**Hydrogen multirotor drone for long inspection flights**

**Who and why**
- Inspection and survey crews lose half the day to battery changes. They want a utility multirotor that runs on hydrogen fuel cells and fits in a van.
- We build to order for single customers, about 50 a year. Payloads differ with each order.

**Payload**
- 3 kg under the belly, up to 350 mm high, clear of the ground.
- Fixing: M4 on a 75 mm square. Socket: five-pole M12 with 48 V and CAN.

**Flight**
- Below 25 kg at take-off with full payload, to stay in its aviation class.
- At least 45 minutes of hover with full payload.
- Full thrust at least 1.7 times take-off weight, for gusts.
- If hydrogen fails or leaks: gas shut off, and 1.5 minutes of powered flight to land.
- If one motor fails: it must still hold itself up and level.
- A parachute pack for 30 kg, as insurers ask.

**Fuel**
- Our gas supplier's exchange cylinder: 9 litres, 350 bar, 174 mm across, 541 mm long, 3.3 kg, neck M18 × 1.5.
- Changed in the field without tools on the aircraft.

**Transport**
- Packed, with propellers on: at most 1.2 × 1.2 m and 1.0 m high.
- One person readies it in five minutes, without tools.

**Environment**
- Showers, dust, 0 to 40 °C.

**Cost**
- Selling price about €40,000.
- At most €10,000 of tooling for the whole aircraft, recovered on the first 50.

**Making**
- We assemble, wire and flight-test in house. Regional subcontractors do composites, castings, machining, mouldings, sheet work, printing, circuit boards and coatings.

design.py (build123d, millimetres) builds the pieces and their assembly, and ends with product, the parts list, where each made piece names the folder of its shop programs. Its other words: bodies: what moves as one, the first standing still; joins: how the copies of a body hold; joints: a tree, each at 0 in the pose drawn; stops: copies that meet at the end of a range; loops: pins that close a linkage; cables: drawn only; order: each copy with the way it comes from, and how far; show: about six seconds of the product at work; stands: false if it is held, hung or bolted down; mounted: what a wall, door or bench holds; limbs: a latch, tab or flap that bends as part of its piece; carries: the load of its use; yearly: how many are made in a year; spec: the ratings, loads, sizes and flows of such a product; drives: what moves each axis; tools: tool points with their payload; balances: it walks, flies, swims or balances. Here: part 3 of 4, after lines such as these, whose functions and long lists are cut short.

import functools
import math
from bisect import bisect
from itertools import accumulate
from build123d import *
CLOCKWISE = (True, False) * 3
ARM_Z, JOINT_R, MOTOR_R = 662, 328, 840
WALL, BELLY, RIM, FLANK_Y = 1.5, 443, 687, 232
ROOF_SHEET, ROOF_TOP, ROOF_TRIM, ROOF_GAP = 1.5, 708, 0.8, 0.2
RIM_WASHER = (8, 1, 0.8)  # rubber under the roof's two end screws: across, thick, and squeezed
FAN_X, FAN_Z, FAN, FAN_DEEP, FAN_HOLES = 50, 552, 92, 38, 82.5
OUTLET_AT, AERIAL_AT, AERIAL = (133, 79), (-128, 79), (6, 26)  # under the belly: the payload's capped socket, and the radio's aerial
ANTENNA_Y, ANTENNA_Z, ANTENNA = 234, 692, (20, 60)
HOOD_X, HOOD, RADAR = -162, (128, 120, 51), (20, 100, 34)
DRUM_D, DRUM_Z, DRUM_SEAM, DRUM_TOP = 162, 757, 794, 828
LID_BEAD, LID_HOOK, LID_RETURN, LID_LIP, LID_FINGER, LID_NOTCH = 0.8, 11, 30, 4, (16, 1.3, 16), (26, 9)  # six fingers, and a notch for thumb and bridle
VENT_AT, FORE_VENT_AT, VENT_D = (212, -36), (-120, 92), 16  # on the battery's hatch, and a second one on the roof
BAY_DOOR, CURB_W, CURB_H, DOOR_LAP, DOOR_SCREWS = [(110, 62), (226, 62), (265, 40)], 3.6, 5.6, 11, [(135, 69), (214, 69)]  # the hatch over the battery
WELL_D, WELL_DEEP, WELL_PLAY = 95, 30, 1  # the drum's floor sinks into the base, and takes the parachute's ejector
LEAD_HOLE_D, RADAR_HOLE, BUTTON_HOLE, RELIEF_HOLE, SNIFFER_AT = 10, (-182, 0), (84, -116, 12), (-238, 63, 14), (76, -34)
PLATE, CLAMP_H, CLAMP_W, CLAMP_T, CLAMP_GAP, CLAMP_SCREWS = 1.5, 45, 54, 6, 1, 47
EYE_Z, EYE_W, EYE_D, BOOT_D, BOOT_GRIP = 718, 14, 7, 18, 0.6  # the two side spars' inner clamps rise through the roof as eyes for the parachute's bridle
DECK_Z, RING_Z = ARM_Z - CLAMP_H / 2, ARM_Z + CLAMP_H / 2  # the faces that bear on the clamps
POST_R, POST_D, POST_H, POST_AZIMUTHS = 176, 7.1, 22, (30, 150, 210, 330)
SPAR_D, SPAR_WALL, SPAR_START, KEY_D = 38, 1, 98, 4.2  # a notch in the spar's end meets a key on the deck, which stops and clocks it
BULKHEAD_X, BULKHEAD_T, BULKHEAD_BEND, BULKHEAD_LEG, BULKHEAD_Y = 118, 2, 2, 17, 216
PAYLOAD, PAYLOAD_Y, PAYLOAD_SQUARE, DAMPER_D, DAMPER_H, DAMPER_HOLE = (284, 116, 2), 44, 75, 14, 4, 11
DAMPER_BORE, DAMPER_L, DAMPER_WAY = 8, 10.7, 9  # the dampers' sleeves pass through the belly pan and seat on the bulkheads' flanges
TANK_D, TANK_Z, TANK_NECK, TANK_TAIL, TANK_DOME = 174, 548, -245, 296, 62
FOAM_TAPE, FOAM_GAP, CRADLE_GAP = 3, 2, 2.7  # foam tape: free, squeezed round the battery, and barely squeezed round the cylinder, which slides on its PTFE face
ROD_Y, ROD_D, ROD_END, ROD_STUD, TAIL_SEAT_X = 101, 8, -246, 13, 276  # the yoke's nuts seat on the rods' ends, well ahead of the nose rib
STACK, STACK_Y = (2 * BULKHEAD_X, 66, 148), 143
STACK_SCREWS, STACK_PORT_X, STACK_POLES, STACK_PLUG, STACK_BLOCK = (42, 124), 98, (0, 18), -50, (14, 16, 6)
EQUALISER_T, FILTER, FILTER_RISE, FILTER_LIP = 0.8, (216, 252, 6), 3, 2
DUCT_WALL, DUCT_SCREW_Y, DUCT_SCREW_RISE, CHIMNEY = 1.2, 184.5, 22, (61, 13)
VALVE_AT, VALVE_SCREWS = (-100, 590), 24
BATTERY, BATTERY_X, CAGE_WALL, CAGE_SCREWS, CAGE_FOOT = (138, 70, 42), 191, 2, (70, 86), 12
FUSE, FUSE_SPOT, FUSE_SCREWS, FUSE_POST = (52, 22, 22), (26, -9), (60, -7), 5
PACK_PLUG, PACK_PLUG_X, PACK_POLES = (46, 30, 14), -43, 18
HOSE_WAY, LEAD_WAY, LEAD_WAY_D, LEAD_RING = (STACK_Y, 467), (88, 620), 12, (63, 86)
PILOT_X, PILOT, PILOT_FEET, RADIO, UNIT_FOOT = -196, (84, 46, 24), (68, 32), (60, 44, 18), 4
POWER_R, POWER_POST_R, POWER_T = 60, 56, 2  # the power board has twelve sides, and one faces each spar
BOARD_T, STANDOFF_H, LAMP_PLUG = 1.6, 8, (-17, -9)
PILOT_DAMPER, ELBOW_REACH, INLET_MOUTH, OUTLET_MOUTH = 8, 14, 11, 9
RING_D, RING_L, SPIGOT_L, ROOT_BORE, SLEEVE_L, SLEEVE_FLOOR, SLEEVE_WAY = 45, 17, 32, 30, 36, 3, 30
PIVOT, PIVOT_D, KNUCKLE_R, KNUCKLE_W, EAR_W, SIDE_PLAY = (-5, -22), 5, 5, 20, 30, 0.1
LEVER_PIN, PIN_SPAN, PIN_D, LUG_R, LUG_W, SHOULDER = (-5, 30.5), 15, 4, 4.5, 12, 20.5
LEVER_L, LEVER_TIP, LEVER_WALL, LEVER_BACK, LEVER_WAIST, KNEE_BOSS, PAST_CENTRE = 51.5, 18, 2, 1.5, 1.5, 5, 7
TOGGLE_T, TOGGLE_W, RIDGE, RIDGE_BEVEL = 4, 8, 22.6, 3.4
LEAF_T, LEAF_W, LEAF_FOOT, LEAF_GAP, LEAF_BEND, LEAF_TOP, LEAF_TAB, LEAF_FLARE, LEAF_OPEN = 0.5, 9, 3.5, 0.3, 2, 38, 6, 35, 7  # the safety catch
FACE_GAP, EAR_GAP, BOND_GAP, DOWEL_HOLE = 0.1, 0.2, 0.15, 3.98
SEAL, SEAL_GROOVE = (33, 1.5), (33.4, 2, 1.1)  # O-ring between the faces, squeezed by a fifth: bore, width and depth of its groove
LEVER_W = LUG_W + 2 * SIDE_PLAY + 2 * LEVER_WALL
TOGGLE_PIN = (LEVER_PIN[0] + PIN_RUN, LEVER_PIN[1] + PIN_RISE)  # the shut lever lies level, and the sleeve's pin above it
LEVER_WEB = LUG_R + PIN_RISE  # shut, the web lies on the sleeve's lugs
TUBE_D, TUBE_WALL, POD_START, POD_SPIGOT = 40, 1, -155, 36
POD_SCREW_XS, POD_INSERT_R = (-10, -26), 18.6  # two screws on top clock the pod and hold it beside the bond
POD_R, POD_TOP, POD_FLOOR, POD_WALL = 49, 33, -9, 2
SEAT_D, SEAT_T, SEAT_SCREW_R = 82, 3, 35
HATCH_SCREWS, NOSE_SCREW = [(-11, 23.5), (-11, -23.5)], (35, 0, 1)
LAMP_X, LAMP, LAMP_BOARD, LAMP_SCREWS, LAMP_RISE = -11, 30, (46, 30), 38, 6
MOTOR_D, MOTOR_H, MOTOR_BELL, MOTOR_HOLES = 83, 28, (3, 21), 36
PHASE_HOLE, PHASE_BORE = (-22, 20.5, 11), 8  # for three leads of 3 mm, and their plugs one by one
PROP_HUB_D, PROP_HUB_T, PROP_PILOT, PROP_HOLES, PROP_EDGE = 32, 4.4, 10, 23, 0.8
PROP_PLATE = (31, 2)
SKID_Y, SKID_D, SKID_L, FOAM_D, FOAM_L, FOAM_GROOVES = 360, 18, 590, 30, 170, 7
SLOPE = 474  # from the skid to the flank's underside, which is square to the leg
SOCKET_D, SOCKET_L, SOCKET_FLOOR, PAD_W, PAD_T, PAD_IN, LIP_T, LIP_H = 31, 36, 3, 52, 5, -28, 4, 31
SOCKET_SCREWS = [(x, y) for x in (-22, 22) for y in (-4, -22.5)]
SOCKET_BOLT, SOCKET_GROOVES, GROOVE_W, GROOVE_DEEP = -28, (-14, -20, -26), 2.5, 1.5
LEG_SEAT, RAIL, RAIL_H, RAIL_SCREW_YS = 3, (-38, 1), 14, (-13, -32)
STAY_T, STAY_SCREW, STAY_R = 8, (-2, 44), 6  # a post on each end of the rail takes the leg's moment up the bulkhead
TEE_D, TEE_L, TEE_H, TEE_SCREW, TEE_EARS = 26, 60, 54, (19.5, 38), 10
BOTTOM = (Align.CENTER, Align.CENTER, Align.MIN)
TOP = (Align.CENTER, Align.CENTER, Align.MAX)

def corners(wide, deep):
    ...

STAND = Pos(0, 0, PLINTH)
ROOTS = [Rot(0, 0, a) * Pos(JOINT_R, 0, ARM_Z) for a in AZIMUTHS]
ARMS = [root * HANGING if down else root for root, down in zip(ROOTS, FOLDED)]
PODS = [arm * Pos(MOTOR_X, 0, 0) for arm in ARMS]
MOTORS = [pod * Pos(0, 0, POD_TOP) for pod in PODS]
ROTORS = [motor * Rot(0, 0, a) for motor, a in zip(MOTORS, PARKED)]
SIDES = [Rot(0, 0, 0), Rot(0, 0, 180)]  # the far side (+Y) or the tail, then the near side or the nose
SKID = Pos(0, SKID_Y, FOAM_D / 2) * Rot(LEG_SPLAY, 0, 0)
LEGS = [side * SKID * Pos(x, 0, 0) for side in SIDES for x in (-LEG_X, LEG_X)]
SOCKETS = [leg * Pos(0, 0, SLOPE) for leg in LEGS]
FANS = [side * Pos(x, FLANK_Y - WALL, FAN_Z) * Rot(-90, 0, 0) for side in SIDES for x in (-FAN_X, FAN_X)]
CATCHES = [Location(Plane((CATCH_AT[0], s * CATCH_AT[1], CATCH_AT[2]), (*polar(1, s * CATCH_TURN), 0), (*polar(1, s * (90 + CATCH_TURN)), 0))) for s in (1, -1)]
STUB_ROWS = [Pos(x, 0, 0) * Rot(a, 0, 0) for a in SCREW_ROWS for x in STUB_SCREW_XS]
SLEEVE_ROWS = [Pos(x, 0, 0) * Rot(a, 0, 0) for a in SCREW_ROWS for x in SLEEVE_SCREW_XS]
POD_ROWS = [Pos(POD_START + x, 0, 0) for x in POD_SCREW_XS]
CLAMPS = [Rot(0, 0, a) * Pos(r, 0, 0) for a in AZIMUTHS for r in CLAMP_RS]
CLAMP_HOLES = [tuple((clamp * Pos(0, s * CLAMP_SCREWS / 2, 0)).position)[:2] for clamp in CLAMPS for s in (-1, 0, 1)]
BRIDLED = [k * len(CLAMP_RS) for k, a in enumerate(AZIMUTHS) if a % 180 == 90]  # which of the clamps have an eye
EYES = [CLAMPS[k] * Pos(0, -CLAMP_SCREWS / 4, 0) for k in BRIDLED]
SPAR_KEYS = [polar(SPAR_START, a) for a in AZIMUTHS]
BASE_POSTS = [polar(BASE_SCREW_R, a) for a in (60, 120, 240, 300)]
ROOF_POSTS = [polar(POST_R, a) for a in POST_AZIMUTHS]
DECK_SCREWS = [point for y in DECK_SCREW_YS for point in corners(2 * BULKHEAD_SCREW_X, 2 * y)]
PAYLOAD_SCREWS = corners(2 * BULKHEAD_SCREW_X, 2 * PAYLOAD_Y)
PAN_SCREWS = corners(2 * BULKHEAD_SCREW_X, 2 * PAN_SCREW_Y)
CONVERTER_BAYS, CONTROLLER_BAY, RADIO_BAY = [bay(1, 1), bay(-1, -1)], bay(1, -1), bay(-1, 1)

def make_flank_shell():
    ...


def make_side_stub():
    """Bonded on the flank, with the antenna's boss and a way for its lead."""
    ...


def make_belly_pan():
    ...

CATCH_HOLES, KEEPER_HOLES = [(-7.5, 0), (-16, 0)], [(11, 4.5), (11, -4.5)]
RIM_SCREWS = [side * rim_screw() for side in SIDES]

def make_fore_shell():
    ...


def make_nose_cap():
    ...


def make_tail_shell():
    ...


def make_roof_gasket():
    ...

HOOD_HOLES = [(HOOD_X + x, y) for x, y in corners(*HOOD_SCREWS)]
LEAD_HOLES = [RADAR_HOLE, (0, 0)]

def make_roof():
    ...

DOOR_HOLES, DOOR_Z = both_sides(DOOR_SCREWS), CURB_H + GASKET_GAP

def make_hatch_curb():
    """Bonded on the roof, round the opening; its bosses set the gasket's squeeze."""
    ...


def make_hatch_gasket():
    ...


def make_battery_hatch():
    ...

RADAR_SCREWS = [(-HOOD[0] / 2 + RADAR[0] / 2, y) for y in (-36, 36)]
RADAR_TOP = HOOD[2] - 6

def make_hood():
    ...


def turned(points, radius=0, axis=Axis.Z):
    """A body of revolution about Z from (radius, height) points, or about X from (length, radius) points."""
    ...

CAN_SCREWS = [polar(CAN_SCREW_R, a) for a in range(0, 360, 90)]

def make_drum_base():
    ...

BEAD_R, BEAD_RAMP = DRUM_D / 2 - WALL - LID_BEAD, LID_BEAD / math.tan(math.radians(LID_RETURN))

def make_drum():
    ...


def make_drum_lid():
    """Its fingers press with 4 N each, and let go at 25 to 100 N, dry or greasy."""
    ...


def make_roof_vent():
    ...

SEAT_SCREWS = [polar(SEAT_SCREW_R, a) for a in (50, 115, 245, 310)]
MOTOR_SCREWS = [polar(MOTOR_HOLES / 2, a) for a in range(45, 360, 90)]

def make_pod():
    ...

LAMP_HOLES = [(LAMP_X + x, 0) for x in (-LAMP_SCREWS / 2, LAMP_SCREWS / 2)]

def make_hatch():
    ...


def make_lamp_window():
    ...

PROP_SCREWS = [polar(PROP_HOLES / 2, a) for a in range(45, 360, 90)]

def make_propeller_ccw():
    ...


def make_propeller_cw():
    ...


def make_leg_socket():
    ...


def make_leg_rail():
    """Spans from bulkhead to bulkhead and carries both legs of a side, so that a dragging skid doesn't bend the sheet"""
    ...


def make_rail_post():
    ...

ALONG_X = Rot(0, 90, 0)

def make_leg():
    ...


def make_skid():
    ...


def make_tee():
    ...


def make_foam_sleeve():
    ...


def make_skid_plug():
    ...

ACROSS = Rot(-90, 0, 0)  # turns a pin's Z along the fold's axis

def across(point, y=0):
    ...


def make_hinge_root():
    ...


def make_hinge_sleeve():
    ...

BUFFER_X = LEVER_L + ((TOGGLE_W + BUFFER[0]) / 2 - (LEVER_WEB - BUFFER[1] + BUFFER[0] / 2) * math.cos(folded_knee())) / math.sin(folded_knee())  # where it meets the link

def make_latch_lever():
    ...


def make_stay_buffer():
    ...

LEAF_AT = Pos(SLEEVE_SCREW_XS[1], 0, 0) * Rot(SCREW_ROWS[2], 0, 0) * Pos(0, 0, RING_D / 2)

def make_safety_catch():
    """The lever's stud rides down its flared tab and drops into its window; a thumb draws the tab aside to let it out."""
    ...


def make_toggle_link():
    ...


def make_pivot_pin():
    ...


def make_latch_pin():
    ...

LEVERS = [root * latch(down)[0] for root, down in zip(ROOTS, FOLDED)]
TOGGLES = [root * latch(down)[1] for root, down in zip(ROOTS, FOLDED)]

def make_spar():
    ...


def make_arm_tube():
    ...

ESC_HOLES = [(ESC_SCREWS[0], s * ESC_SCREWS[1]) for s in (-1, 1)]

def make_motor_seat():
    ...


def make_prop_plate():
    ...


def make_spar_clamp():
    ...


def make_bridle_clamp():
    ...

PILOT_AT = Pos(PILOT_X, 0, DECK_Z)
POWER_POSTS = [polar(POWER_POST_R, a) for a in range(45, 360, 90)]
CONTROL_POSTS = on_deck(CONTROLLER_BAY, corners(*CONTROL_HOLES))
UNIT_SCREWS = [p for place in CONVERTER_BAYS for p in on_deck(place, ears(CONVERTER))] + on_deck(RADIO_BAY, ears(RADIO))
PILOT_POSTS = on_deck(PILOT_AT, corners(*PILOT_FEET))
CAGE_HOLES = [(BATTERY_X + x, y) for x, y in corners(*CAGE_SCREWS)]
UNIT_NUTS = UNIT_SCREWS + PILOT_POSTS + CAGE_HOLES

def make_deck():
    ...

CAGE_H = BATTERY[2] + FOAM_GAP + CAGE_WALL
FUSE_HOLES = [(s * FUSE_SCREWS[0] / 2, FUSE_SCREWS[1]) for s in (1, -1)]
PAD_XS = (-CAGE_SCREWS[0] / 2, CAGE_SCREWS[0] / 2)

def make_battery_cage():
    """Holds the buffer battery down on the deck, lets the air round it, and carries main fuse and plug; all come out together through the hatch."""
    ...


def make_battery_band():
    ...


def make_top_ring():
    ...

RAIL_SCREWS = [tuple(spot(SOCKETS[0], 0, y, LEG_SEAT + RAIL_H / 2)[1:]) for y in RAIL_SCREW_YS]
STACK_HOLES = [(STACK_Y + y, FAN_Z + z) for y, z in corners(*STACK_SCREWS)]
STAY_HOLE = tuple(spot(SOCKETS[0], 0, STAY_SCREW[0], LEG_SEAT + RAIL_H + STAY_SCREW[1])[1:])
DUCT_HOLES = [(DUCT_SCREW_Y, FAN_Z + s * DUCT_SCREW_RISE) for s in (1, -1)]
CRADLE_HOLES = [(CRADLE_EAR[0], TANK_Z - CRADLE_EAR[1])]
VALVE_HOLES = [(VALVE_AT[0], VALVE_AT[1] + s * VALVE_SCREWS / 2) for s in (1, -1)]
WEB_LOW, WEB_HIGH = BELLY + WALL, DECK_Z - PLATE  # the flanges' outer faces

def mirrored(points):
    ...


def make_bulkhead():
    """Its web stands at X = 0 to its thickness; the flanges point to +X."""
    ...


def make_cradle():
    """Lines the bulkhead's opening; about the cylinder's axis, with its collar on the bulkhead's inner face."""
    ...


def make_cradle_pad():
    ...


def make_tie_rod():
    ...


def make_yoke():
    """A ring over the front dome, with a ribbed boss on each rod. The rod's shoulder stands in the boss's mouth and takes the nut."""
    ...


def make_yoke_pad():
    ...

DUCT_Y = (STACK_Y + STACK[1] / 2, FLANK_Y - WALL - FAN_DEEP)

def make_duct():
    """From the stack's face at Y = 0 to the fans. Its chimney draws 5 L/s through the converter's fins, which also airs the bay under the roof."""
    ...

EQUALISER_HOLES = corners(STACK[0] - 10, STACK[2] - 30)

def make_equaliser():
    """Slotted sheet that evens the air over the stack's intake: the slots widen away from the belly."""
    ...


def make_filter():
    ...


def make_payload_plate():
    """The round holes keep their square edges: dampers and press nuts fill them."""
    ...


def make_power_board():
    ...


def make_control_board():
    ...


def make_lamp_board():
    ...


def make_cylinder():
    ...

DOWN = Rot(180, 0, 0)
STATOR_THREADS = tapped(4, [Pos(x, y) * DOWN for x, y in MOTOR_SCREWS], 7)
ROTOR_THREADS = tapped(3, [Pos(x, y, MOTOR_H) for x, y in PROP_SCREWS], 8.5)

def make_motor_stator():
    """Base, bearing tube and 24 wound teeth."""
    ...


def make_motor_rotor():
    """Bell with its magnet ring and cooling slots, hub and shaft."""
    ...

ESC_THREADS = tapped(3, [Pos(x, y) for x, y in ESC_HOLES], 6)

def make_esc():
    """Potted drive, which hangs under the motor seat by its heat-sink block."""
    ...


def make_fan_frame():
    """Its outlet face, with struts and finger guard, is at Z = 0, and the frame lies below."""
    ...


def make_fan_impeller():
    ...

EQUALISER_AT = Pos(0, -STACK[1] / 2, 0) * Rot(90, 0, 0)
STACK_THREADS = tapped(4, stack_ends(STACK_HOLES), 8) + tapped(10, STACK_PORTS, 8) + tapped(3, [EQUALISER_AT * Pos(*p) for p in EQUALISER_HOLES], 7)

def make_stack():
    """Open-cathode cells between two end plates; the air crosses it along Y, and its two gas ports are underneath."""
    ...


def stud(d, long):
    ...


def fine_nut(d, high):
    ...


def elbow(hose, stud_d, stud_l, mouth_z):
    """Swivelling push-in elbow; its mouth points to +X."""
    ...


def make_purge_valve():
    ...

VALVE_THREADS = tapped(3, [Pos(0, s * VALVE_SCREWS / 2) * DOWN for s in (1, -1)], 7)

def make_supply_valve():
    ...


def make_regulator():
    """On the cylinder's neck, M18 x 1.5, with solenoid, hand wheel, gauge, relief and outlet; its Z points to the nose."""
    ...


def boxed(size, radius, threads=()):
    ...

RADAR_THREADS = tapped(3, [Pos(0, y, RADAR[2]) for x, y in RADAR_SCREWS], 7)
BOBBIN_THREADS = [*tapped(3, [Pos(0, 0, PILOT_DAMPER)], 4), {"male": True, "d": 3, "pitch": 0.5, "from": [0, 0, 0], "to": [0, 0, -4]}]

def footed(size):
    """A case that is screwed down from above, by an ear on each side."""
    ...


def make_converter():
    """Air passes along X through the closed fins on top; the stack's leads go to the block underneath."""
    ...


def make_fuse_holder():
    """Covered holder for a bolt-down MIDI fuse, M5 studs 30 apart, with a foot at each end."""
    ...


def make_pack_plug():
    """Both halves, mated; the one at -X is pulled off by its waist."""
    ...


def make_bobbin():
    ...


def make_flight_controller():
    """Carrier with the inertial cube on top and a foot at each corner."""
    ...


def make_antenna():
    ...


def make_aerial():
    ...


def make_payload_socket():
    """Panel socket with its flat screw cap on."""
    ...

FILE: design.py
def make_relief_outlet():
    """Bulkhead union for the relief hose, under a loose-lipped rain cap."""
    r = RELIEF_HOLE[2] / 2
    with BuildPart() as outlet:
        add(turned([(4, -18), (r, -18), (r, 0), (r + 2, 0), (r + 2, 3), (r - 1, 3), (r - 1, 11), (r + 2, 11), (r, 15), (0, 15), (0, 11), (4, 11)]))
        with Locations((0, 0, 8)):
            Box(30, 6, 6, mode=Mode.SUBTRACT)
    return outlet.part


def make_eye_boot():
    with BuildPart() as boot:
        add(grommet(4, BOOT_D, ROOF_SHEET))
        Box(CLAMP_T - 2 * BOOT_GRIP, EYE_W - 2 * BOOT_GRIP, 10, mode=Mode.SUBTRACT)
    return boot.part


def make_parachute():
    r, high, ejector = BEAD_R - LID_FINGER[1] - 1, DRUM_TOP - DRUM_Z - 2 * WALL, WELL_D / 2 - WALL - WELL_PLAY
    return turned([(0, -WELL_DEEP), (ejector, -WELL_DEEP), (ejector, 4), (r, 4), (r, high), (0, high)], [0, 0, 0, 12, 21, 0])


def make_catch():
    """Toggle catch: base, lever and wire loop; the seam is at X = 0."""
    with BuildPart() as catch:
        with Locations((-13, 0)):
            Box(18, 10, 1.5, align=BOTTOM)
        with Locations(*((-15, s * 4.5, 0) for s in (1, -1))):
            Box(26, 1.5, 7, align=BOTTOM)
        with Locations((-24, 0, 6)):
            Box(8, 10, 1.5, align=BOTTOM)
        with BuildSketch(Plane.XY.offset(4)):
            with Locations((-2.75, 0)):
                RectangleRounded(19.5, 12, 2)
                Rectangle(16.5, 9, mode=Mode.SUBTRACT)
        extrude(amount=1.5)
        with Locations(*CATCH_HOLES):
            Cylinder(1.2, 3, mode=Mode.SUBTRACT)
    return catch.part


def make_keeper():
    with BuildPart() as keeper:
        with Locations((9, 0)):
            Box(11, 14, 1.5, align=BOTTOM)
        with Locations((4.5, 0)):
            Box(2, 6, 7, align=BOTTOM)
        with Locations(*KEEPER_HOLES):
            Cylinder(1.2, 3, mode=Mode.SUBTRACT)
    return keeper.part


# ---- Standard parts
@functools.cache
def screw(kind, d, long):
    """ISO 4762 cap, ISO 7380 button or tapping pan head."""
    r, high = {"cap": ({3: 2.75, 4: 3.5}.get(d), d), "button": (0.95 * d, 0.55 * d), "tapping": (0.95 * d, 0.83 * d)}[kind]
    head = {"cap": [(r, 0.9 * high), (0.9 * r, high)], "button": [(r, 0.15 * high), (0.8 * r, 0.65 * high), (0.42 * r, high)], "tapping": [(r, 0.58 * high), (0.65 * r, high)]}[kind]
    tip = [(0.1 * d, -long), (d / 2, 0.8 * d - long)] if kind == "tapping" else [(0.38 * d, -long), (d / 2, 0.12 * d - long)]
    with BuildPart() as part:
        add(turned([(0, -long), *tip, (d / 2, 0), (r, 0), *head, (0, high)]))
        with BuildSketch(Plane.XY.offset(high)):
            RegularPolygon(0.46 * d if kind == "cap" else 0.35 * d, 6)
        extrude(amount=-0.55 * high, mode=Mode.SUBTRACT)
    return part.part


def bush(d, *steps):
    """A round part with a bore d, from (diameter, from, to) steps."""
    return turned([(d / 2, steps[0][1]), *((size / 2, z) for size, *ends in steps for z in ends), (d / 2, steps[-1][2])])


def grommet(bore, hole, wall):
    return bush(bore, (hole + 1.8, -1.2, 0), (hole, 0, wall), (hole + 1.8, wall, wall + 1.2))


def nut(d, flats, high, collar=0):
    with BuildPart() as part:
        with BuildSketch():
            RegularPolygon(flats / 2, 6, major_radius=False)
        extrude(amount=high)
        if collar:
            Cylinder(0.46 * flats, collar, align=BOTTOM)
        Cylinder(d / 2, 100, mode=Mode.SUBTRACT)
    return part.part


def e_clip(groove, outside, thick):
    with BuildPart() as clip:
        with BuildSketch():
            Circle(outside / 2)
            Circle(groove / 2, mode=Mode.SUBTRACT)
            Rectangle(outside, 0.84 * groove, align=(Align.MIN, Align.CENTER), mode=Mode.SUBTRACT)
        extrude(amount=thick)
    return clip.part


def o_ring(bore, cord):
    with BuildPart() as ring:
        Torus((bore + cord) / 2, cord / 2)
    return ring.part


def make_sniffer():
    with BuildPart() as sensor:
        Box(26, 20, 5, align=TOP)
        Cylinder(6, 12, align=TOP)
    return sensor.part


def make_button():
    return turned([(0, -16), (6, -16), (6, 0), (7.5, 0), (7, 1.5), (4.5, 1.5), (4.5, 2), (0, 2)])


# ---- Where the copies go
def on(places, *offsets):
    """Each offset on each place, place by place."""
    return [place * offset for place in places for offset in offsets]


def at(points, z, turn=Rot(0, 0, 0)):
    return [Pos(x, y, z) * turn for x, y in points]


def on_bulkheads(points, x=BULKHEAD_T, turn=ALONG_X):
    return on(BULKHEADS, *(Pos(x, y, z) * turn for y, z in mirrored(points)))


BULKHEADS = [side * Pos(BULKHEAD_X, 0, 0) for side in SIDES]
STACKS = [side * Pos(0, STACK_Y, FAN_Z) for side in SIDES]
DUCTS = [side * Pos(0, DUCT_Y[0], FAN_Z) for side in SIDES]
TO_NOSE = Rot(0, -90, 0)
UPRIGHT = Pos(0, 0, ARM_Z) * Plane.YZ.location
BEHIND_BULKHEAD = BULKHEAD_X + BULKHEAD_T
STACK_LOW = FAN_Z - STACK[2] / 2
INLETS = [Pos(-STACK_PORT_X, s * STACK_Y, STACK_LOW) * DOWN * Rot(0, 0, 180) for s in (1, -1)]
PURGES = [Pos(STACK_PORT_X, s * STACK_Y, STACK_LOW) * DOWN for s in (1, -1)]
VALVE = Pos(-BEHIND_BULKHEAD, *VALVE_AT) * TO_NOSE * Rot(0, 0, 90)
RODS = [Pos(-BEHIND_BULKHEAD, s * ROD_Y, TANK_Z) * TO_NOSE for s in (1, -1)]
REGULATOR = Pos(TANK_NECK, 0, TANK_Z) * TO_NOSE
BOARD_Z = DECK_Z - PLATE + STANDOFF_H
CONTROLLER = CONTROLLER_BAY * Pos(0, 0, BOARD_Z - DECK_Z)
OUTLETS = [Pos(BULKHEAD_X, s * DUCT_SCREW_Y, FAN_Z) * ALONG_X for s in (1, -1)]
CAGE = Pos(BATTERY_X, 0, DECK_Z)
FUSE_AT, PACK_PLUG_AT = CAGE * Pos(*FUSE_SPOT, CAGE_H + FUSE_POST), CAGE * Pos(PACK_PLUG_X, 0, CAGE_H + FUSE_POST + 1)
RAIL_POSTS = on(SIDES, *(SKID * Pos(s * (BULKHEAD_X - STAY_T / 2), 0, SLOPE + LEG_SEAT + RAIL_H) * Plane.YZ.location for s in (-1, 1)))
SOCKET_PLACES = [(socket * Pos(x, y, -PAD_T) * DOWN, (x > 0) == k % 2) for k, socket in enumerate(SOCKETS) for x, y in SOCKET_SCREWS]  # and whether it goes into a post
SLEEVE_SEATS = [row * Pos(0, 0, RING_D / 2 + (0, 0.2, LEAF_T)[k // 2]) for k, row in enumerate(SLEEVE_ROWS)]
HOOD_AT, RADAR_AT = Pos(HOOD_X, 0, ROOF_TOP), Pos(HOOD_X + RADAR_SCREWS[0][0], 0, ROOF_TOP + RADAR_TOP - RADAR[2])
PAYLOAD_Z = BELLY - DAMPER_H - PAYLOAD[2]
SEATS = on(PODS, Pos(0, 0, POD_TOP - SEAT_T))
LAMP_Z = POD_FLOOR + POD_WALL + LAMP_RISE + BOARD_T
PROPS = on(ROTORS, Pos(0, 0, MOTOR_H + PROP_HUB_T / 2))
SKID_ENDS = on(SIDES, *(SKID * Pos(s * SKID_L / 2, 0, 0) * Rot(0, 90 * s, 0) for s in (-1, 1)))
LEVER_PINS = on(LEVERS, across((0, 0), LEVER_W / 2), across((LEVER_L, 0), LEVER_W / 2))
PIVOT_PINS = on(ARMS, across(PIVOT, EAR_W / 2))

if __name__ == "__main__":
    flank, bulkhead, cradle, cradle_pad, rail, duct, equaliser = make_flank_shell(), make_bulkhead(), make_cradle(), make_cradle_pad(), make_leg_rail(), make_duct(), make_equaliser()
    clamp, spar, root, sleeve, lever, toggle = make_spar_clamp(), make_spar(), make_hinge_root(), make_hinge_sleeve(), make_latch_lever(), make_toggle_link()
    pivot_pin, latch_pin, arm_tube, pod, hatch, window, lamp = make_pivot_pin(), make_latch_pin(), make_arm_tube(), make_pod(), make_hatch(), make_lamp_window(), make_lamp_board()
    seat, esc, stator, rotor, prop_cw, prop_ccw, prop_plate = make_motor_seat(), make_esc(), make_motor_stator(), make_motor_rotor(), make_propeller_cw(), make_propeller_ccw(), make_prop_plate()
    socket, leg, tee, skid, foam, plug, rod = make_leg_socket(), make_leg(), make_tee(), make_skid(), make_foam_sleeve(), make_skid_plug(), make_tie_rod()
    stack, fan_frame, impeller, purge, vent, boot = make_stack(), make_fan_frame(), make_fan_impeller(), make_purge_valve(), make_roof_vent(), make_eye_boot()
    bridle_clamp, rail_post, leaf, buffer = make_bridle_clamp(), make_rail_post(), make_safety_catch(), make_stay_buffer()
    inlet, outlet, seal, battery_pad = elbow(6, 10, 7, INLET_MOUTH), elbow(4, 5, 3, OUTLET_MOUTH), o_ring(*SEAL), boxed((15, 40, FOAM_TAPE), 1)
    converter, side_stub, antenna, catch, keeper = make_converter(), make_side_stub(), make_antenna(), make_catch(), make_keeper()
    clinch_3, clinch_4, insert_3, insert_4 = bush(3, (4.2, -0.9, 0), (6.3, 0, 1.5)), bush(4, (5.4, -0.9, 0), (7.9, 0, 2)), bush(3, (4, -4, 0)), bush(4, (5, -6, 0))
    standoff, post, bobbin, wave_washer = bush(3, (4.2, 0, STANDOFF_H)), bush(4, (POST_D, 0, POST_H)), make_bobbin(), bush(5.3, (10, 0, 0.5))
    payload_damper = bush(DAMPER_BORE, (DAMPER_HOLE, -0.8, 0), (DAMPER_D, 0, DAMPER_H))
    damper_sleeve = bush(4.2, (DAMPER_BORE, 0, DAMPER_L), (DAMPER_D, DAMPER_L, DAMPER_L + 1))
    nyloc_3, nyloc_4, nyloc_5, knurled_nut = nut(3, 5.5, 2.4, 4), nut(4, 7, 3.2, 5), nut(5, 8, 4.7, 6.2), bush(5, (10, 0, 6.5), (20, 6.5, 11.5))
    pivot_clip, latch_clip = e_clip(4, 9, 0.7), e_clip(3.2, 7, 0.6)
    loom_grommet, phase_grommet, lead_grommet = grommet(8, LEAD_WAY_D, BULKHEAD_T), grommet(PHASE_BORE, PHASE_HOLE[2], SEAT_T), grommet(3, LEAD_HOLE_D, ROOF_SHEET)
    dowel = turned([(0, 0), (1.6, 0), (2, 0.4), (2, LUG_W - 0.4), (1.6, LUG_W), (0, LUG_W)])
    assembly = Compound(children=[
        *[STAND * p * bulkhead for p in BULKHEADS],  # Bulkhead
        *[STAND * p * clinch_4 for p in at(DECK_SCREWS, WEB_HIGH - BULKHEAD_T, DOWN)],  # Deck nut
        *[STAND * p * clinch_4 for p in at(PAYLOAD_SCREWS + PAN_SCREWS, WEB_LOW + BULKHEAD_T)],  # Keel nut
        *[STAND * p * loom_grommet for p in on_bulkheads([LEAD_WAY, HOSE_WAY], 0)],  # Loom grommet
        *[STAND * p * cradle for p in on(BULKHEADS, Pos(0, 0, TANK_Z))],  # Cradle
        *[STAND * p * screw("tapping", 2.9, 9.5) for p in on_bulkheads(CRADLE_HOLES)],  # Cradle screw
        *[STAND * p * cradle_pad for p in on(BULKHEADS, Pos(0, 0, TANK_Z))],  # Cradle pad

        *[STAND * p * rail for p in on(SIDES, SKID * Pos(0, 0, SLOPE + LEG_SEAT))],  # Leg rail
        *[STAND * p * screw("cap", 4, 12) for p in on_bulkheads(RAIL_SCREWS)],  # Rail screw
        *[STAND * p * rail_post for p in RAIL_POSTS],  # Rail post
        *[STAND * p * screw("button", 5, 10) for p in on_bulkheads([STAY_HOLE])],  # Post screw
        STAND * VALVE * make_supply_valve(),  # Supply valve-1
        *[STAND * Pos(-BULKHEAD_X, y, z) * ALONG_X * screw("button", 3, 8) for y, z in VALVE_HOLES],  # Valve screw
        *[STAND * p * rod for p in RODS],  # Tie rod
        *[STAND * p * nyloc_5 for p in on(RODS, Pos(0, 0, -BULKHEAD_T) * DOWN)],  # Rod nut
        *[STAND * p * stack for p in STACKS],  # Stack
        *[STAND * p * equaliser for p in on(STACKS, EQUALISER_AT)],  # Flow equaliser
        *[STAND * p * screw("button", 3, 6) for p in on(on(STACKS, EQUALISER_AT), *at(EQUALISER_HOLES, EQUALISER_T))],  # Equaliser screw
        *[STAND * p * screw("button", 4, 8) for p in on_bulkheads(STACK_HOLES)],  # Stack screw
        *[STAND * p * inlet for p in INLETS],  # Hose elbow
        *[STAND * p * outlet for p in OUTLETS],  # Outlet elbow
        *[STAND * p * purge for p in PURGES],  # Purge valve
        *[STAND * p * duct for p in DUCTS],  # Fan duct
        *[STAND * p * screw("tapping", 2.9, 9.5) for p in on_bulkheads(DUCT_HOLES)],  # Duct screw
        *[STAND * p * insert_4 for p in on(FANS, *at(corners(FAN_HOLES, FAN_HOLES), -FAN_DEEP))],  # Fan insert
        *[STAND * p * fan_frame for p in FANS],  # Fan frame
        *[STAND * p * impeller for p in FANS],  # Fan impeller
        *[STAND * p * screw("button", 4, 45) for p in on(FANS, *at(corners(FAN_HOLES, FAN_HOLES), WALL))],  # Fan screw
        STAND * Pos(0, 0, DECK_Z - PLATE) * make_deck(),  # Deck-1
        *[STAND * p * screw("button", 4, 6) for p in at(DECK_SCREWS, DECK_Z)],  # Deck screw
        *[STAND * p * clinch_3 for p in at(CLAMP_HOLES, DECK_Z - PLATE, DOWN)],  # Clamp nut
        *[STAND * p * clinch_3 for p in at(UNIT_NUTS, DECK_Z - PLATE, DOWN)],  # Unit nut
        *[STAND * p * standoff for p in at(POWER_POSTS + CONTROL_POSTS, DECK_Z - PLATE)],  # Board standoff
        *[STAND * p * standoff for p in at(SPAR_KEYS, DECK_Z - PLATE)],  # Spar key
        STAND * Pos(0, 0, BOARD_Z) * make_power_board(),  # Power board-1
        STAND * CONTROLLER * make_control_board(),  # Stack control board-1
        *[STAND * p * screw("button", 3, 6) for p in at(POWER_POSTS, BOARD_Z + POWER_T) + at(CONTROL_POSTS, BOARD_Z + BOARD_T)],  # Board screw
        *[STAND * p * converter for p in CONVERTER_BAYS],  # Converter
        STAND * RADIO_BAY * footed(RADIO),  # Radio-1
        *[STAND * p * screw("button", 3, 8) for p in at(UNIT_SCREWS, DECK_Z + UNIT_FOOT)],  # Unit screw
        *[STAND * p * bobbin for p in at(PILOT_POSTS, DECK_Z)],  # Controller damper
        STAND * PILOT_AT * Pos(0, 0, PILOT_DAMPER) * make_flight_controller(),  # Flight controller-1
        *[STAND * p * screw("button", 3, 6) for p in at(PILOT_POSTS, DECK_Z + PILOT_DAMPER + 3)],  # Controller screw
        STAND * CAGE * boxed(BATTERY, 4),  # Battery-1
        STAND * CAGE * make_battery_cage(),  # Battery cage-1
        *[STAND * p * screw("button", 3, 16) for p in at(CAGE_HOLES, DECK_Z + CAGE_FOOT)],  # Cage screw
        *[STAND * CAGE * Pos(x, 0, CAGE_H - CAGE_WALL - FOAM_TAPE) * battery_pad for x in PAD_XS],  # Battery pad
        STAND * CAGE * make_battery_band(),  # Battery band-1
        STAND * FUSE_AT * make_fuse_holder(),  # Main fuse-1
        *[STAND * p * screw("tapping", 2.9, 9.5) for p in on([FUSE_AT], *at(FUSE_HOLES, 3))],  # Fuse screw
        STAND * PACK_PLUG_AT * make_pack_plug(),  # Battery plug-1
        *[STAND * p * UPRIGHT * clamp for k, p in enumerate(CLAMPS) if k not in BRIDLED],  # Spar clamp
        *[STAND * CLAMPS[k] * UPRIGHT * bridle_clamp for k in BRIDLED],  # Bridle clamp
        STAND * Pos(0, 0, RING_Z) * make_top_ring(),  # Top ring-1
        *[STAND * p * post for p in at(BASE_POSTS + ROOF_POSTS, RING_Z)],  # Roof post
        *[STAND * p * screw("cap", 3, 50) for p in at(CLAMP_HOLES, RING_Z + PLATE)],  # Clamp screw
        STAND * make_belly_pan(),  # Belly pan-1
        *[STAND * p * screw("button", 4, 6) for p in at(PAN_SCREWS, BELLY, DOWN)],  # Pan screw
        STAND * Pos(*OUTLET_AT, BELLY) * DOWN * make_payload_socket(),  # Payload socket-1
        STAND * Pos(*OUTLET_AT, WEB_LOW) * nut(12, 14, 2.5),  # Socket nut-1
        STAND * Pos(*AERIAL_AT, BELLY) * DOWN * make_aerial(),  # Radio aerial-1
        STAND * Pos(*AERIAL_AT, WEB_LOW) * nut(AERIAL[0], 8, 2),  # Aerial nut-1
        *[STAND * p * flank for p in SIDES],  # Flank shell
        *[STAND * p * side_stub for p in SIDES],  # Side stub
        STAND * make_fore_shell(),  # Fore shell-1
        STAND * make_tail_shell(),  # Tail shell-1
        *[STAND * p * insert_3 for p in on(RIM_SCREWS, Pos(0, 0, -ROOF_SHEET - 0.1))],  # Rim insert
        STAND * make_roof_gasket(),  # Roof gasket-1
        STAND * make_nose_cap(),  # Nose cap-1
        *[STAND * p * catch for p in CATCHES],  # Nose catch
        *[STAND * p * keeper for p in CATCHES],  # Catch keeper
        *[STAND * p * screw("tapping", 2.2, 6.5) for p in on(CATCHES, *at(CATCH_HOLES + KEEPER_HOLES, 1.5))],  # Catch screw
        STAND * Pos(0, 0, WEB_LOW + FILTER_RISE) * make_filter(),  # Intake filter-1
        *[STAND * p * antenna for p in on(SIDES, Pos(0, ANTENNA_Y, ANTENNA_Z))],  # Antenna
        *[STAND * p * payload_damper for p in at(PAYLOAD_SCREWS, BELLY - DAMPER_H) + at(PAYLOAD_SCREWS, PAYLOAD_Z, DOWN)],  # Payload damper
        *[STAND * p * damper_sleeve for p in at(PAYLOAD_SCREWS, WEB_LOW, DOWN)],  # Damper sleeve
        STAND * Pos(0, 0, PAYLOAD_Z) * make_payload_plate(),  # Payload plate-1
        *[STAND * p * clinch_4 for p in at(corners(PAYLOAD_SQUARE, PAYLOAD_SQUARE), PAYLOAD_Z + PAYLOAD[2])],  # Payload nut
        *[STAND * p * screw("button", 4, 16) for p in at(PAYLOAD_SCREWS, WEB_LOW - DAMPER_L - 1, DOWN)],  # Payload screw
        STAND * Pos(0, 0, TANK_Z) * make_cylinder(),  # Hydrogen cylinder-1
        STAND * REGULATOR * make_regulator(),  # Regulator-1
        STAND * Pos(0, 0, TANK_Z) * make_yoke(),  # Cylinder yoke-1
        STAND * Pos(0, 0, TANK_Z) * make_yoke_pad(),  # Yoke pad-1
        *[STAND * Pos(ROD_END, s * ROD_Y, TANK_Z) * TO_NOSE * wave_washer for s in (1, -1)],  # Yoke washer
        *[STAND * Pos(ROD_END - 0.5, s * ROD_Y, TANK_Z) * TO_NOSE * knurled_nut for s in (1, -1)],  # Yoke nut
        STAND * Pos(0, 0, ROOF_TOP) * make_roof(),  # Roof-1
        *[STAND * p * screw("button", 4, 10) for p in at(ROOF_POSTS, ROOF_TOP) + at(BASE_POSTS, ROOF_TOP + 3)],  # Roof screw
        *[STAND * p * bush(3, (RIM_WASHER[0], 0, RIM_WASHER[1])) for p in RIM_SCREWS],  # Rim washer
        *[STAND * p * screw("button", 3, 6) for p in on(RIM_SCREWS, Pos(0, 0, RIM_WASHER[2]))],  # Rim screw
        *[STAND * p * vent for p in (Pos(*VENT_AT, ROOF_TOP + DOOR_Z + ROOF_SHEET), Pos(*FORE_VENT_AT, ROOF_TOP))],  # Roof vent
        *[STAND * p * lead_grommet for p in at(LEAD_HOLES, ROOF_TOP - ROOF_SHEET)],  # Lead grommet
        *[STAND * p * boot for p in on(EYES, Pos(0, 0, ROOF_TOP - ROOF_SHEET))],  # Eye boot
        STAND * Pos(*RELIEF_HOLE[:2], ROOF_TOP) * make_relief_outlet(),  # Relief outlet-1
        STAND * Pos(*RELIEF_HOLE[:2], ROOF_TOP - ROOF_SHEET) * DOWN * nut(RELIEF_HOLE[2], 17, 3),  # Relief nut-1
        STAND * Pos(0, 0, ROOF_TOP) * make_hatch_curb(),  # Hatch curb-1
        *[STAND * p * insert_3 for p in at(DOOR_HOLES, ROOF_TOP + DOOR_Z)],  # Curb insert
        STAND * Pos(0, 0, ROOF_TOP + CURB_H) * make_hatch_gasket(),  # Hatch gasket-1
        STAND * Pos(0, 0, ROOF_TOP + DOOR_Z) * make_battery_hatch(),  # Battery hatch-1
        *[STAND * p * screw("button", 3, 6) for p in at(DOOR_HOLES, ROOF_TOP + DOOR_Z + ROOF_SHEET)],  # Curb screw
        STAND * Pos(*BUTTON_HOLE[:2], ROOF_TOP) * make_button(),  # Power button-1
        STAND * Pos(*BUTTON_HOLE[:2], ROOF_TOP - ROOF_SHEET) * DOWN * nut(BUTTON_HOLE[2], 14, 2.5),  # Button nut-1
        STAND * Pos(*SNIFFER_AT, ROOF_TOP - ROOF_SHEET) * make_sniffer(),  # Hydrogen sensor-1
        STAND * HOOD_AT * make_hood(),  # Hood-1
        *[STAND * p * screw("tapping", 2.9, 9.5) for p in at(HOOD_HOLES, ROOF_TOP - ROOF_SHEET, DOWN)],  # Hood screw
        STAND * RADAR_AT * boxed(RADAR, 2, RADAR_THREADS),  # Radar-1
        *[STAND * p * screw("button", 3, 12) for p in on([HOOD_AT], *at(RADAR_SCREWS, HOOD[2]))],  # Radar screw
        STAND * Pos(0, 0, ROOF_TOP) * make_drum_base(),  # Drum base-1
        STAND * Pos(0, 0, DRUM_Z) * make_drum(),  # Drum-1
        *[STAND * p * screw("tapping", 2.9, 9.5) for p in at(CAN_SCREWS, DRUM_Z + WALL)],  # Drum screw
        STAND * Pos(0, 0, DRUM_Z + WALL) * make_parachute(),  # Parachute-1
        STAND * Pos(0, 0, DRUM_SEAM) * make_drum_lid(),  # Drum lid-1
        *[STAND * p * socket for p in SOCKETS],  # Leg socket
        *[STAND * p * screw("cap", 4, 20) for p, long in SOCKET_PLACES if not long],  # Socket screw
        *[STAND * p * screw("cap", 4, 30) for p, long in SOCKET_PLACES if long],  # Long socket screw
        *[STAND * p * leg for p in LEGS],  # Leg
        *[STAND * p * screw("cap", 4, 40) for p in on(SOCKETS, Pos(SOCKET_D / 2, 0, SOCKET_BOLT) * ALONG_X)],  # Leg bolt
        *[STAND * p * nyloc_4 for p in on(SOCKETS, Pos(-SOCKET_D / 2, 0, SOCKET_BOLT) * TO_NOSE)],  # Leg nut
        *[STAND * p * tee for p in LEGS],  # Skid tee
        *[STAND * p * screw("cap", 3, 16) for p in on(LEGS, *(Pos(s * TEE_SCREW[0], TEE_EARS / 2, TEE_SCREW[1]) * ACROSS for s in (1, -1)))],  # Tee screw
        *[STAND * p * nyloc_3 for p in on(LEGS, *(Pos(s * TEE_SCREW[0], -TEE_EARS / 2, TEE_SCREW[1]) * ACROSS * DOWN for s in (1, -1)))],  # Tee nut
        *[STAND * p * skid for p in on(SIDES, SKID * ALONG_X)],  # Skid
        *[STAND * p * foam for p in on(SKID_ENDS, Pos(0, 0, -FOAM_L - 2))],  # Foam sleeve
        *[STAND * p * plug for p in SKID_ENDS],  # Skid plug
        *[STAND * p * spar for p in on(ROOTS, ALONG_X)],  # Spar
        *[STAND * p * root for p in ROOTS],  # Hinge root
        *[STAND * p * screw("button", 3, 4) for p in on(on(ROOTS, *STUB_ROWS), Pos(0, 0, SPAR_D / 2))],  # Stub screw
        *[STAND * p * seal for p in on(ROOTS, Pos(SEAL[1] / 2 - SEAL_GROOVE[2] - FACE_GAP, 0, 0) * ALONG_X)],  # Hinge seal
        *[STAND * p * sleeve for p in ARMS],  # Hinge sleeve
        *[STAND * p * screw("button", 3, 4) for p in on(ARMS, *SLEEVE_SEATS)],  # Sleeve screw
        *[STAND * p * leaf for p in on(ARMS, LEAF_AT)],  # Safety catch
        *[STAND * p * pivot_pin for p in PIVOT_PINS],  # Pivot pin
        *[STAND * p * pivot_clip for p in on(PIVOT_PINS, Pos(0, 0, -EAR_W - 0.82))],  # Pivot clip
        *[STAND * p * lever for p in LEVERS],  # Latch lever
        *[STAND * p * buffer for p in on(LEVERS, Pos(BUFFER_X, 0, LEVER_WEB))],  # Stay buffer
        *[STAND * p * latch_pin for p in LEVER_PINS],  # Latch pin
        *[STAND * p * latch_clip for p in on(LEVER_PINS, Pos(0, 0, -LEVER_W - 0.72))],  # Latch clip
        *[STAND * p * toggle for p in on(TOGGLES, across((0, 0), -TOGGLE_T / 2))],  # Toggle link
        *[STAND * p * dowel for p in on(ARMS, across(TOGGLE_PIN, -LUG_W / 2))],  # Toggle dowel
        *[STAND * p * arm_tube for p in on(ARMS, ALONG_X)],  # Arm tube
        *[STAND * p * pod for p in PODS],  # Pod
        *[STAND * p * insert_3 for p in on(on(PODS, *POD_ROWS), Pos(0, 0, POD_INSERT_R))],  # Pod insert
        *[STAND * p * screw("button", 3, 6) for p in on(on(PODS, *POD_ROWS), Pos(0, 0, TUBE_D / 2))],  # Pod screw
        *[STAND * p * insert_3 for p in on(SEATS, *at(SEAT_SCREWS, 0))],  # Seat insert
        *[STAND * p * seat for p in SEATS],  # Motor seat
        *[STAND * p * screw("button", 3, 8) for p in on(SEATS, *at(SEAT_SCREWS + ESC_HOLES, SEAT_T))],  # Seat screw
        *[STAND * p * phase_grommet for p in on(SEATS, Pos(*PHASE_HOLE[:2]))],  # Phase grommet
        *[STAND * p * esc for p in SEATS],  # Motor drive
        *[STAND * p * stator for p in MOTORS],  # Motor stator
        *[STAND * p * screw("cap", 4, 8) for p in on(SEATS, *at(MOTOR_SCREWS, 0, DOWN))],  # Motor screw
        *[STAND * p * hatch for p in PODS],  # Pod hatch
        *[STAND * p * screw("tapping", 2.2, 6.5) for p in on(PODS, *at(HATCH_SCREWS, POD_FLOOR, DOWN), Pos(NOSE_SCREW) * DOWN)],  # Hatch screw
        *[STAND * p * window for p in on(PODS, Pos(LAMP_X, 0, POD_FLOOR))],  # Lamp window
        *[STAND * p * lamp for p in on(PODS, Pos(LAMP_X, 0, LAMP_Z) * DOWN)],  # Lamp board
        *[STAND * p * screw("tapping", 2.2, 6.5) for p in on(PODS, *at(LAMP_HOLES, LAMP_Z))],  # Lamp screw
        *[STAND * p * rotor for p in ROTORS],  # Motor rotor
        *[STAND * p * prop_cw for p, cw in zip(PROPS, CLOCKWISE) if cw],  # Propeller CW
        *[STAND * p * prop_ccw for p, cw in zip(PROPS, CLOCKWISE) if not cw],  # Propeller CCW
        *[STAND * p * prop_plate for p in on(PROPS, Pos(0, 0, PROP_HUB_T / 2))],  # Propeller plate
        *[STAND * p * screw("cap", 3, 12) for p in on(PROPS, *at(PROP_SCREWS, PROP_HUB_T / 2 + PROP_PLATE[1]))],  # Propeller screw
    ])


# ---- The product
def made(folder, material, finish):
    return {"folder": folder, "material": material, "finish": finish}


def unit(name, material, finish, grams, threads=None):
    return {"bought": name, "material": material, "finish": finish, "grams": grams, **({"threads": threads} if threads else {})}


WHITE, BLACK, ANODISED = "white paint", "black plastic", "black anodised"
MOTOR = "brushless outrunner motor 83 x 28, 110 rpm/V, 48 V 35 A, two sealed ball bearings"
FAN_UNIT = "fan 92 x 92 x 38 with brushless motor, 48 V 28 W, 11,000 rpm, ball bearings, speed signal and finger guard"
# Machine screws go in with thread locker. The sleeve and pod screws are pegs beside the bonds, and epoxy seals them from rain.
STANDARD = {
    "CLINCH M4": ["Deck nut", "Keel nut", "Payload nut"], "CLINCH M3": ["Clamp nut", "Unit nut"], "INSERT M4x6": ["Fan insert"], "INSERT M3x4": ["Seat insert", "Pod insert", "Rim insert", "Curb insert"],
    "STANDOFF M3x8": ["Board standoff", "Spar key"], "STANDOFF M4x22": ["Roof post"], "ISO2338 4x12": ["Toggle dowel"], "DIN466 M5": ["Yoke nut"], "DIN137 M5": ["Yoke washer"],
    "ISO10511 M3": ["Tee nut"], "ISO10511 M4": ["Leg nut"], "ISO7040 M5": ["Rod nut"], "DIN6799 4": ["Pivot clip"], "DIN6799 3.2": ["Latch clip"],
    "TAPPING 2.9x9.5": ["Cradle screw", "Duct screw", "Hood screw", "Drum screw", "Fuse screw"], "TAPPING 2.2x6.5": ["Catch screw", "Hatch screw", "Lamp screw"],
    "ISO7380 M3x4": ["Sleeve screw", "Stub screw"], "ISO7380 M3x6": ["Equaliser screw", "Board screw", "Controller screw", "Pod screw", "Rim screw", "Curb screw"],
    "ISO7380 M3x8": ["Valve screw", "Unit screw", "Seat screw"], "ISO7380 M3x12": ["Radar screw"], "ISO7380 M3x16": ["Cage screw"],
    "ISO7380 M4x6": ["Deck screw", "Pan screw"], "ISO7380 M4x8": ["Stack screw"], "ISO7380 M4x10": ["Roof screw"], "ISO7380 M4x16": ["Payload screw"], "ISO7380 M4x45": ["Fan screw"],
    "ISO7380 M5x10": ["Post screw"], "ISO4762 M3x12": ["Propeller screw"], "ISO4762 M3x16": ["Tee screw"], "ISO4762 M3x50": ["Clamp screw"], "ISO4762 M4x8": ["Motor screw"],
    "ISO4762 M4x12": ["Rail screw"], "ISO4762 M4x20": ["Socket screw"], "ISO4762 M4x30": ["Long socket screw"], "ISO4762 M4x40": ["Leg bolt"],
}
BLACK_SCREWS = ("Fan screw", "Stub screw", "Sleeve screw", "Socket screw", "Long socket screw", "Propeller screw", "Payload screw", "Catch screw")
PIECES = {
    "Flank shell": made("flank_shell", "PA12", WHITE),
    "Belly pan": made("belly_pan", "PA12", WHITE),
    "Side stub": made("side_stub", "PA12", WHITE),
    "Fore shell": made("fore_shell", "PA12", WHITE),
    "Tail shell": made("tail_shell", "PA12", WHITE),
    "Nose cap": made("nose_cap", "PA12", WHITE),
    "Roof": made("roof", "ASA", "white plastic"),
    "Roof vent": made("roof_vent", "PA12", "white plastic"),
    "Hatch curb": made("hatch_curb", "PA12", "white plastic"),
    "Battery hatch": made("battery_hatch", "ASA", "white plastic"),
    "Hood": made("hood", "PA12", WHITE),
    "Drum base": made("drum_base", "PA12", BLACK),
    "Drum": made("drum", "PA12", WHITE),
    "Drum lid": made("drum_lid", "PA12", WHITE),
    "Deck": made("deck", "aluminium 6061-T6", ANODISED),
    "Top ring": made("top_ring", "aluminium 6061-T6", ANODISED),
    "Bulkhead": made("bulkhead", "aluminium 5052-H32", "aluminium"),
    "Spar clamp": made("spar_clamp", "aluminium 6061-T6", "red anodised"),
    "Bridle clamp": made("bridle_clamp", "aluminium 7075-T6", ANODISED),
    "Spar": made("spar", "aluminium 6061-T6", "aluminium"),
    "Cradle": made("cradle", "PA12", BLACK),
    "Cylinder yoke": made("cylinder_yoke", "PA12", BLACK),
    "Battery cage": made("battery_cage", "PA12", BLACK),
    "Tie rod": made("tie_rod", "aluminium 7075-T6", "aluminium"),
    "Fan duct": made("fan_duct", "PA12", BLACK),
    "Flow equaliser": made("flow_equaliser", "aluminium 5052-H32", "aluminium"),
    "Intake filter": made("intake_filter", "foam", "black foam"),
    "Payload plate": made("payload_plate", "aluminium 6061-T6", ANODISED),
    "Power board": made("power_board", "FR4", "green"),
    "Stack control board": made("control_board", "FR4", "green"),
    "Leg rail": made("leg_rail", "aluminium 6061-T6", "aluminium"),
    "Rail post": made("rail_post", "aluminium 6061-T6", "aluminium"),
    "Leg socket": made("leg_socket", "aluminium 6061-T6", ANODISED),
    "Leg": made("leg", "aluminium 7075-T6", ANODISED),
    "Skid tee": made("skid_tee", "PA12", BLACK),
    "Skid": made("skid", "aluminium 7075-T6", ANODISED),
    "Hinge root": made("hinge_root", "aluminium 6061-T6", ANODISED),
    "Hinge sleeve": made("hinge_sleeve", "aluminium 6061-T6", ANODISED),
    "Latch lever": made("latch_lever", "aluminium 7075-T6", ANODISED),
    "Toggle link": made("toggle_link", "aluminium 7075-T6", ANODISED),
    "Safety catch": made("safety_catch", "stainless spring steel 301", "blackened steel"),
    "Pivot pin": made("pivot_pin", "stainless steel 420", "stainless steel"),
    "Latch pin": made("latch_pin", "stainless steel 420", "stainless steel"),
    "Arm tube": made("arm_tube", "carbon fibre", WHITE),  # rolled tube, with an outer ply of glass that keeps the carbon off the hinge sleeve
    "Pod": made("pod", "PA12", WHITE),
    "Pod hatch": made("pod_hatch", "PA12", WHITE),
    "Lamp window": made("lamp_window", "acrylic", "black plastic"),  # smoked, so that it lets the light out but looks black while the lamp is off
    "Lamp board": made("lamp_board", "FR4", "green"),
    "Motor seat": made("motor_seat", "aluminium 6061-T6", ANODISED),
    "Propeller plate": made("propeller_plate", "aluminium 6061-T6", ANODISED),
    "Motor stator": unit(MOTOR, "copper", "copper", 170, STATOR_THREADS),
    "Motor rotor": unit(MOTOR, "aluminium", ANODISED, 105, ROTOR_THREADS),
    "Propeller CW": unit("carbon fibre propeller 28 x 9.2 inch, clockwise, balanced", "carbon fibre", BLACK, 90),
    "Propeller CCW": unit("carbon fibre propeller 28 x 9.2 inch, anticlockwise, balanced", "carbon fibre", BLACK, 90),
    "Motor drive": unit("sensorless FOC motor controller 48 V 40 A, pulse and CAN throttle, potted, with 12 V lamp output and 3.5 mm phase plugs", "aluminium", ANODISED, 55, ESC_THREADS),
    "Fan frame": unit(FAN_UNIT, "PBT-GF30", BLACK, 115),
    "Fan impeller": unit(FAN_UNIT, "PBT-GF30", BLACK, 55),
    "Stack": unit("air-cooled PEM fuel cell stack 1800 W, 60 cells, 36 V, with temperature sensor", "graphite", "dark grey plastic", 2000, STACK_THREADS),
    "Hydrogen cylinder": unit("carbon-wrapped hydrogen cylinder 9 L 350 bar, neck M18 x 1.5", "carbon fibre", "dark grey paint", 3300,
                              [{"male": False, "d": 18, "pitch": 1.5, "from": [TANK_NECK, 0, 0], "to": [TANK_NECK + 24, 0, 0]}]),
    "Regulator": unit("hydrogen regulator 350 to 0.5 bar with normally shut 12 V 2 W cylinder valve, 0.25 mm restrictor, hand shut-off, pressure and thermal relief, pressure sensor and quick couplings",
                      "aluminium", "aluminium", 330, stud(18, 20)),
    "Supply valve": unit("hydrogen solenoid valve 12 V 2 W, normally shut, two outlets", "aluminium", "aluminium", 55, VALVE_THREADS),
    "Purge valve": unit("hydrogen purge solenoid valve 12 V 1 W, normally shut, M10 x 1", "stainless steel 316", "stainless steel", 28, stud(10, 7)),
    "Hose elbow": unit("push-in hose elbow 6 mm, M10 x 1", "stainless steel 316", "stainless steel", 10, stud(10, 7)),
    "Outlet elbow": unit("push-in hose elbow 4 mm, plain 5 mm spigot", "stainless steel 316", "stainless steel", 6),
    "Relief outlet": unit("bulkhead vent for 8 mm hose with rain cap, M14 x 1", "aluminium", "aluminium", 7, stud(RELIEF_HOLE[2], 12)),
    "Relief nut": unit("panel nut M14 x 1", "aluminium", "aluminium", 1, fine_nut(RELIEF_HOLE[2], 3)),
    "Converter": unit("DC-DC converter 30-72 V to 48 V 1800 W, finned for forced air, with output trim over CAN, enable input, current limit and output fuse", "aluminium", "aluminium", 280),
    "Battery": unit("lithium polymer pack 12S 44.4 V 2.5 Ah 75 C with protection and balancing board, current gauge on isolated CAN, soft-start main switch and thermistor", "plastic", "blue plastic", 775),
    "Main fuse": unit("MIDI fuse 150 A 58 V in a covered holder", "PA6-GF30", BLACK, 30),
    "Battery plug": unit("keyed two-pole anti-spark plug and socket 150 A", "PA6", "yellow plastic", 35),
    "Flight controller": unit("flight controller 12 V 4 W with two supply inputs, inertial unit, barometer, compass and two-antenna satellite receiver", "aluminium", "orange plastic", 110),
    "Radio": unit("radio link 2.4 GHz 12 V 5 W", "aluminium", ANODISED, 60),
    "Radio aerial": unit("stub aerial 2.4 GHz with panel stud M6 and coaxial lead", "plastic", BLACK, 5, stud(AERIAL[0], 9)),
    "Aerial nut": unit("thin panel nut M6", "brass", "chrome", 0.5, fine_nut(AERIAL[0], 2)),
    "Payload socket": unit("sealed five-pole panel socket M12 x 1, 60 V 4 A, with cap", "plastic", BLACK, 8, stud(12, 10)),
    "Socket nut": unit("panel nut M12 x 1", "brass", "chrome", 1, fine_nut(12, 2.5)),
    "Radar": unit("obstacle radar 12 V 2 W", "plastic", BLACK, 80, RADAR_THREADS),
    "Antenna": unit("helical satellite antenna 20 x 60", "plastic", BLACK, 22),
    "Hydrogen sensor": unit("hydrogen leak sensor 5 V", "plastic", BLACK, 8),
    "Power button": unit("sealed two-pole panel push button M12 x 1", "stainless steel 304", "stainless steel", 8, stud(12, 10)),
    "Button nut": unit("panel nut M12 x 1", "brass", "chrome", 1, fine_nut(12, 2.5)),
    "Parachute": unit("parachute pack for 30 kg with ejector, and a trigger that has its own cell and attitude sensor", "fabric", "orange fabric", 510),
    "Nose catch": unit("toggle catch 35 mm", "stainless steel 304", "stainless steel", 7),
    "Catch keeper": unit("toggle catch 35 mm", "stainless steel 304", "stainless steel", 2),
    "Payload damper": unit("EPDM stepped damping bush 8 x 14 x 4", "rubber", "black rubber", 0.6),
    "Damper sleeve": unit("flanged spacer 4.2 x 8 x 10.7", "aluminium", ANODISED, 1.4),
    "Hinge seal": {"bought": "ORING 33x1.5"},  # EPDM, 70 Shore A
    "Stay buffer": unit("push-in polyurethane buffer 8 x 6", "TPU", "black rubber", 0.3),
    "Rim washer": unit("EPDM sealing washer 3 x 8 x 1", "rubber", "black rubber", 0.1),
    "Roof gasket": unit("self-adhesive closed-cell EPDM foam tape 3 x 2", "foam", "black foam", 2),
    "Hatch gasket": unit("self-adhesive closed-cell EPDM foam tape 3 x 2", "foam", "black foam", 0.5),
    "Yoke pad": unit("self-adhesive sponge rubber strip 10 x 8", "foam", "black foam", 5),
    "Cradle pad": unit("self-adhesive foam tape 14 x 3, faced with PTFE film", "foam", "black foam", 3),
    "Battery pad": unit("self-adhesive foam tape 15 x 3", "foam", "black foam", 0.2),
    "Battery band": unit("self-adhesive foam tape 6 x 3", "foam", "black foam", 1),
    "Controller damper": unit("silicone bobbin mount 8 x 8 with steel M3 stud and M3 nut", "silicone", "blue rubber", 1.2, BOBBIN_THREADS),
    "Foam sleeve": unit("grooved foam sleeve 18 x 30 x 170", "foam", "dark grey foam", 9),

    "Skid plug": unit("EPDM tube end plug 18 x 1", "rubber", "black rubber", 2),
    "Loom grommet": unit("EPDM grommet 8 x 12 x 2", "rubber", "black rubber", 0.4),
    "Phase grommet": unit("EPDM grommet 8 x 11 x 3", "rubber", "black rubber", 0.3),
    "Lead grommet": unit("EPDM grommet 3 x 10 x 1.5", "rubber", "black rubber", 0.4),
    "Eye boot": unit("EPDM blind grommet 18 x 1.5, slit", "rubber", "black rubber", 1),
    **{name: {"bought": size, **({"finish": "blackened steel"} if name in BLACK_SCREWS else {})} for size, names in STANDARD.items() for name in names},
}
SIX = range(6)
HANDS = [f"Propeller {'CW' if cw else 'CCW'}-{CLOCKWISE[:k + 1].count(cw)}" for k, cw in enumerate(CLOCKWISE)]
UP, DOWNWARD, AFT, FORE = [0, 0, 1], [0, 0, -1], [1, 0, 0], [-1, 0, 0]


def of(name, k, count=1):
    """The copies of a piece that belong to the k-th arm, leg or side."""
    return [f"{name}-{k * count + i + 1}" for i in range(count)]


def every(name, count):
    return of(name, 0, count)


def put(copies, source=None, travel=20):
    return {"put": copies, **({"from": source, "travel": travel} if source else {})}


def group(name, *steps):
    return {"group": name, "steps": list(steps)}


def pairs(name, count, host, how):
    """Joins each copy of a piece to its host, which is a name or a function of the copy's index."""
    return [[f"{name}-{i + 1}", host(i) if callable(host) else host, how] for i in range(count)]


def nearest_bulkhead(points):
    return lambda i: f"Bulkhead-{1 + (points[i][0] < 0)}"


ON_ARM = {"Hinge sleeve": 1, "Sleeve screw": 6, "Safety catch": 1, "Pivot pin": 1, "Pivot clip": 1, "Toggle dowel": 1, "Arm tube": 1, "Pod": 1, "Pod insert": 2, "Pod screw": 2, "Seat insert": 4,
          "Motor seat": 1, "Seat screw": 6, "Phase grommet": 1, "Motor drive": 1, "Motor stator": 1, "Motor screw": 4, "Pod hatch": 1, "Hatch screw": 3, "Lamp window": 1, "Lamp board": 1, "Lamp screw": 2}
BODIES = {"frame": []}
for k in SIX:
    BODIES[f"arm {k + 1}"] = [copy for name, count in ON_ARM.items() for copy in of(name, k, count)]
    BODIES[f"rotor {k + 1}"] = [*of("Motor rotor", k), HANDS[k], *of("Propeller plate", k), *of("Propeller screw", k, 4)]
    BODIES[f"lever {k + 1}"] = [*of("Latch lever", k), *of("Stay buffer", k), *of("Latch pin", k, 2), *of("Latch clip", k, 2)]
    BODIES[f"toggle {k + 1}"] = of("Toggle link", k)
BODIES.update({f"fan {k + 1}": of("Fan impeller", k) for k in range(4)})

COLLARS = [f"Bridle clamp-{BRIDLED.index(k) + 1}" if k in BRIDLED else f"Spar clamp-{k + 1 - bisect(BRIDLED, k)}" for k in range(len(CLAMPS))]
TUB = ("Flank shell-1", "Flank shell-2", "Tail shell-1", "Fore shell-1")
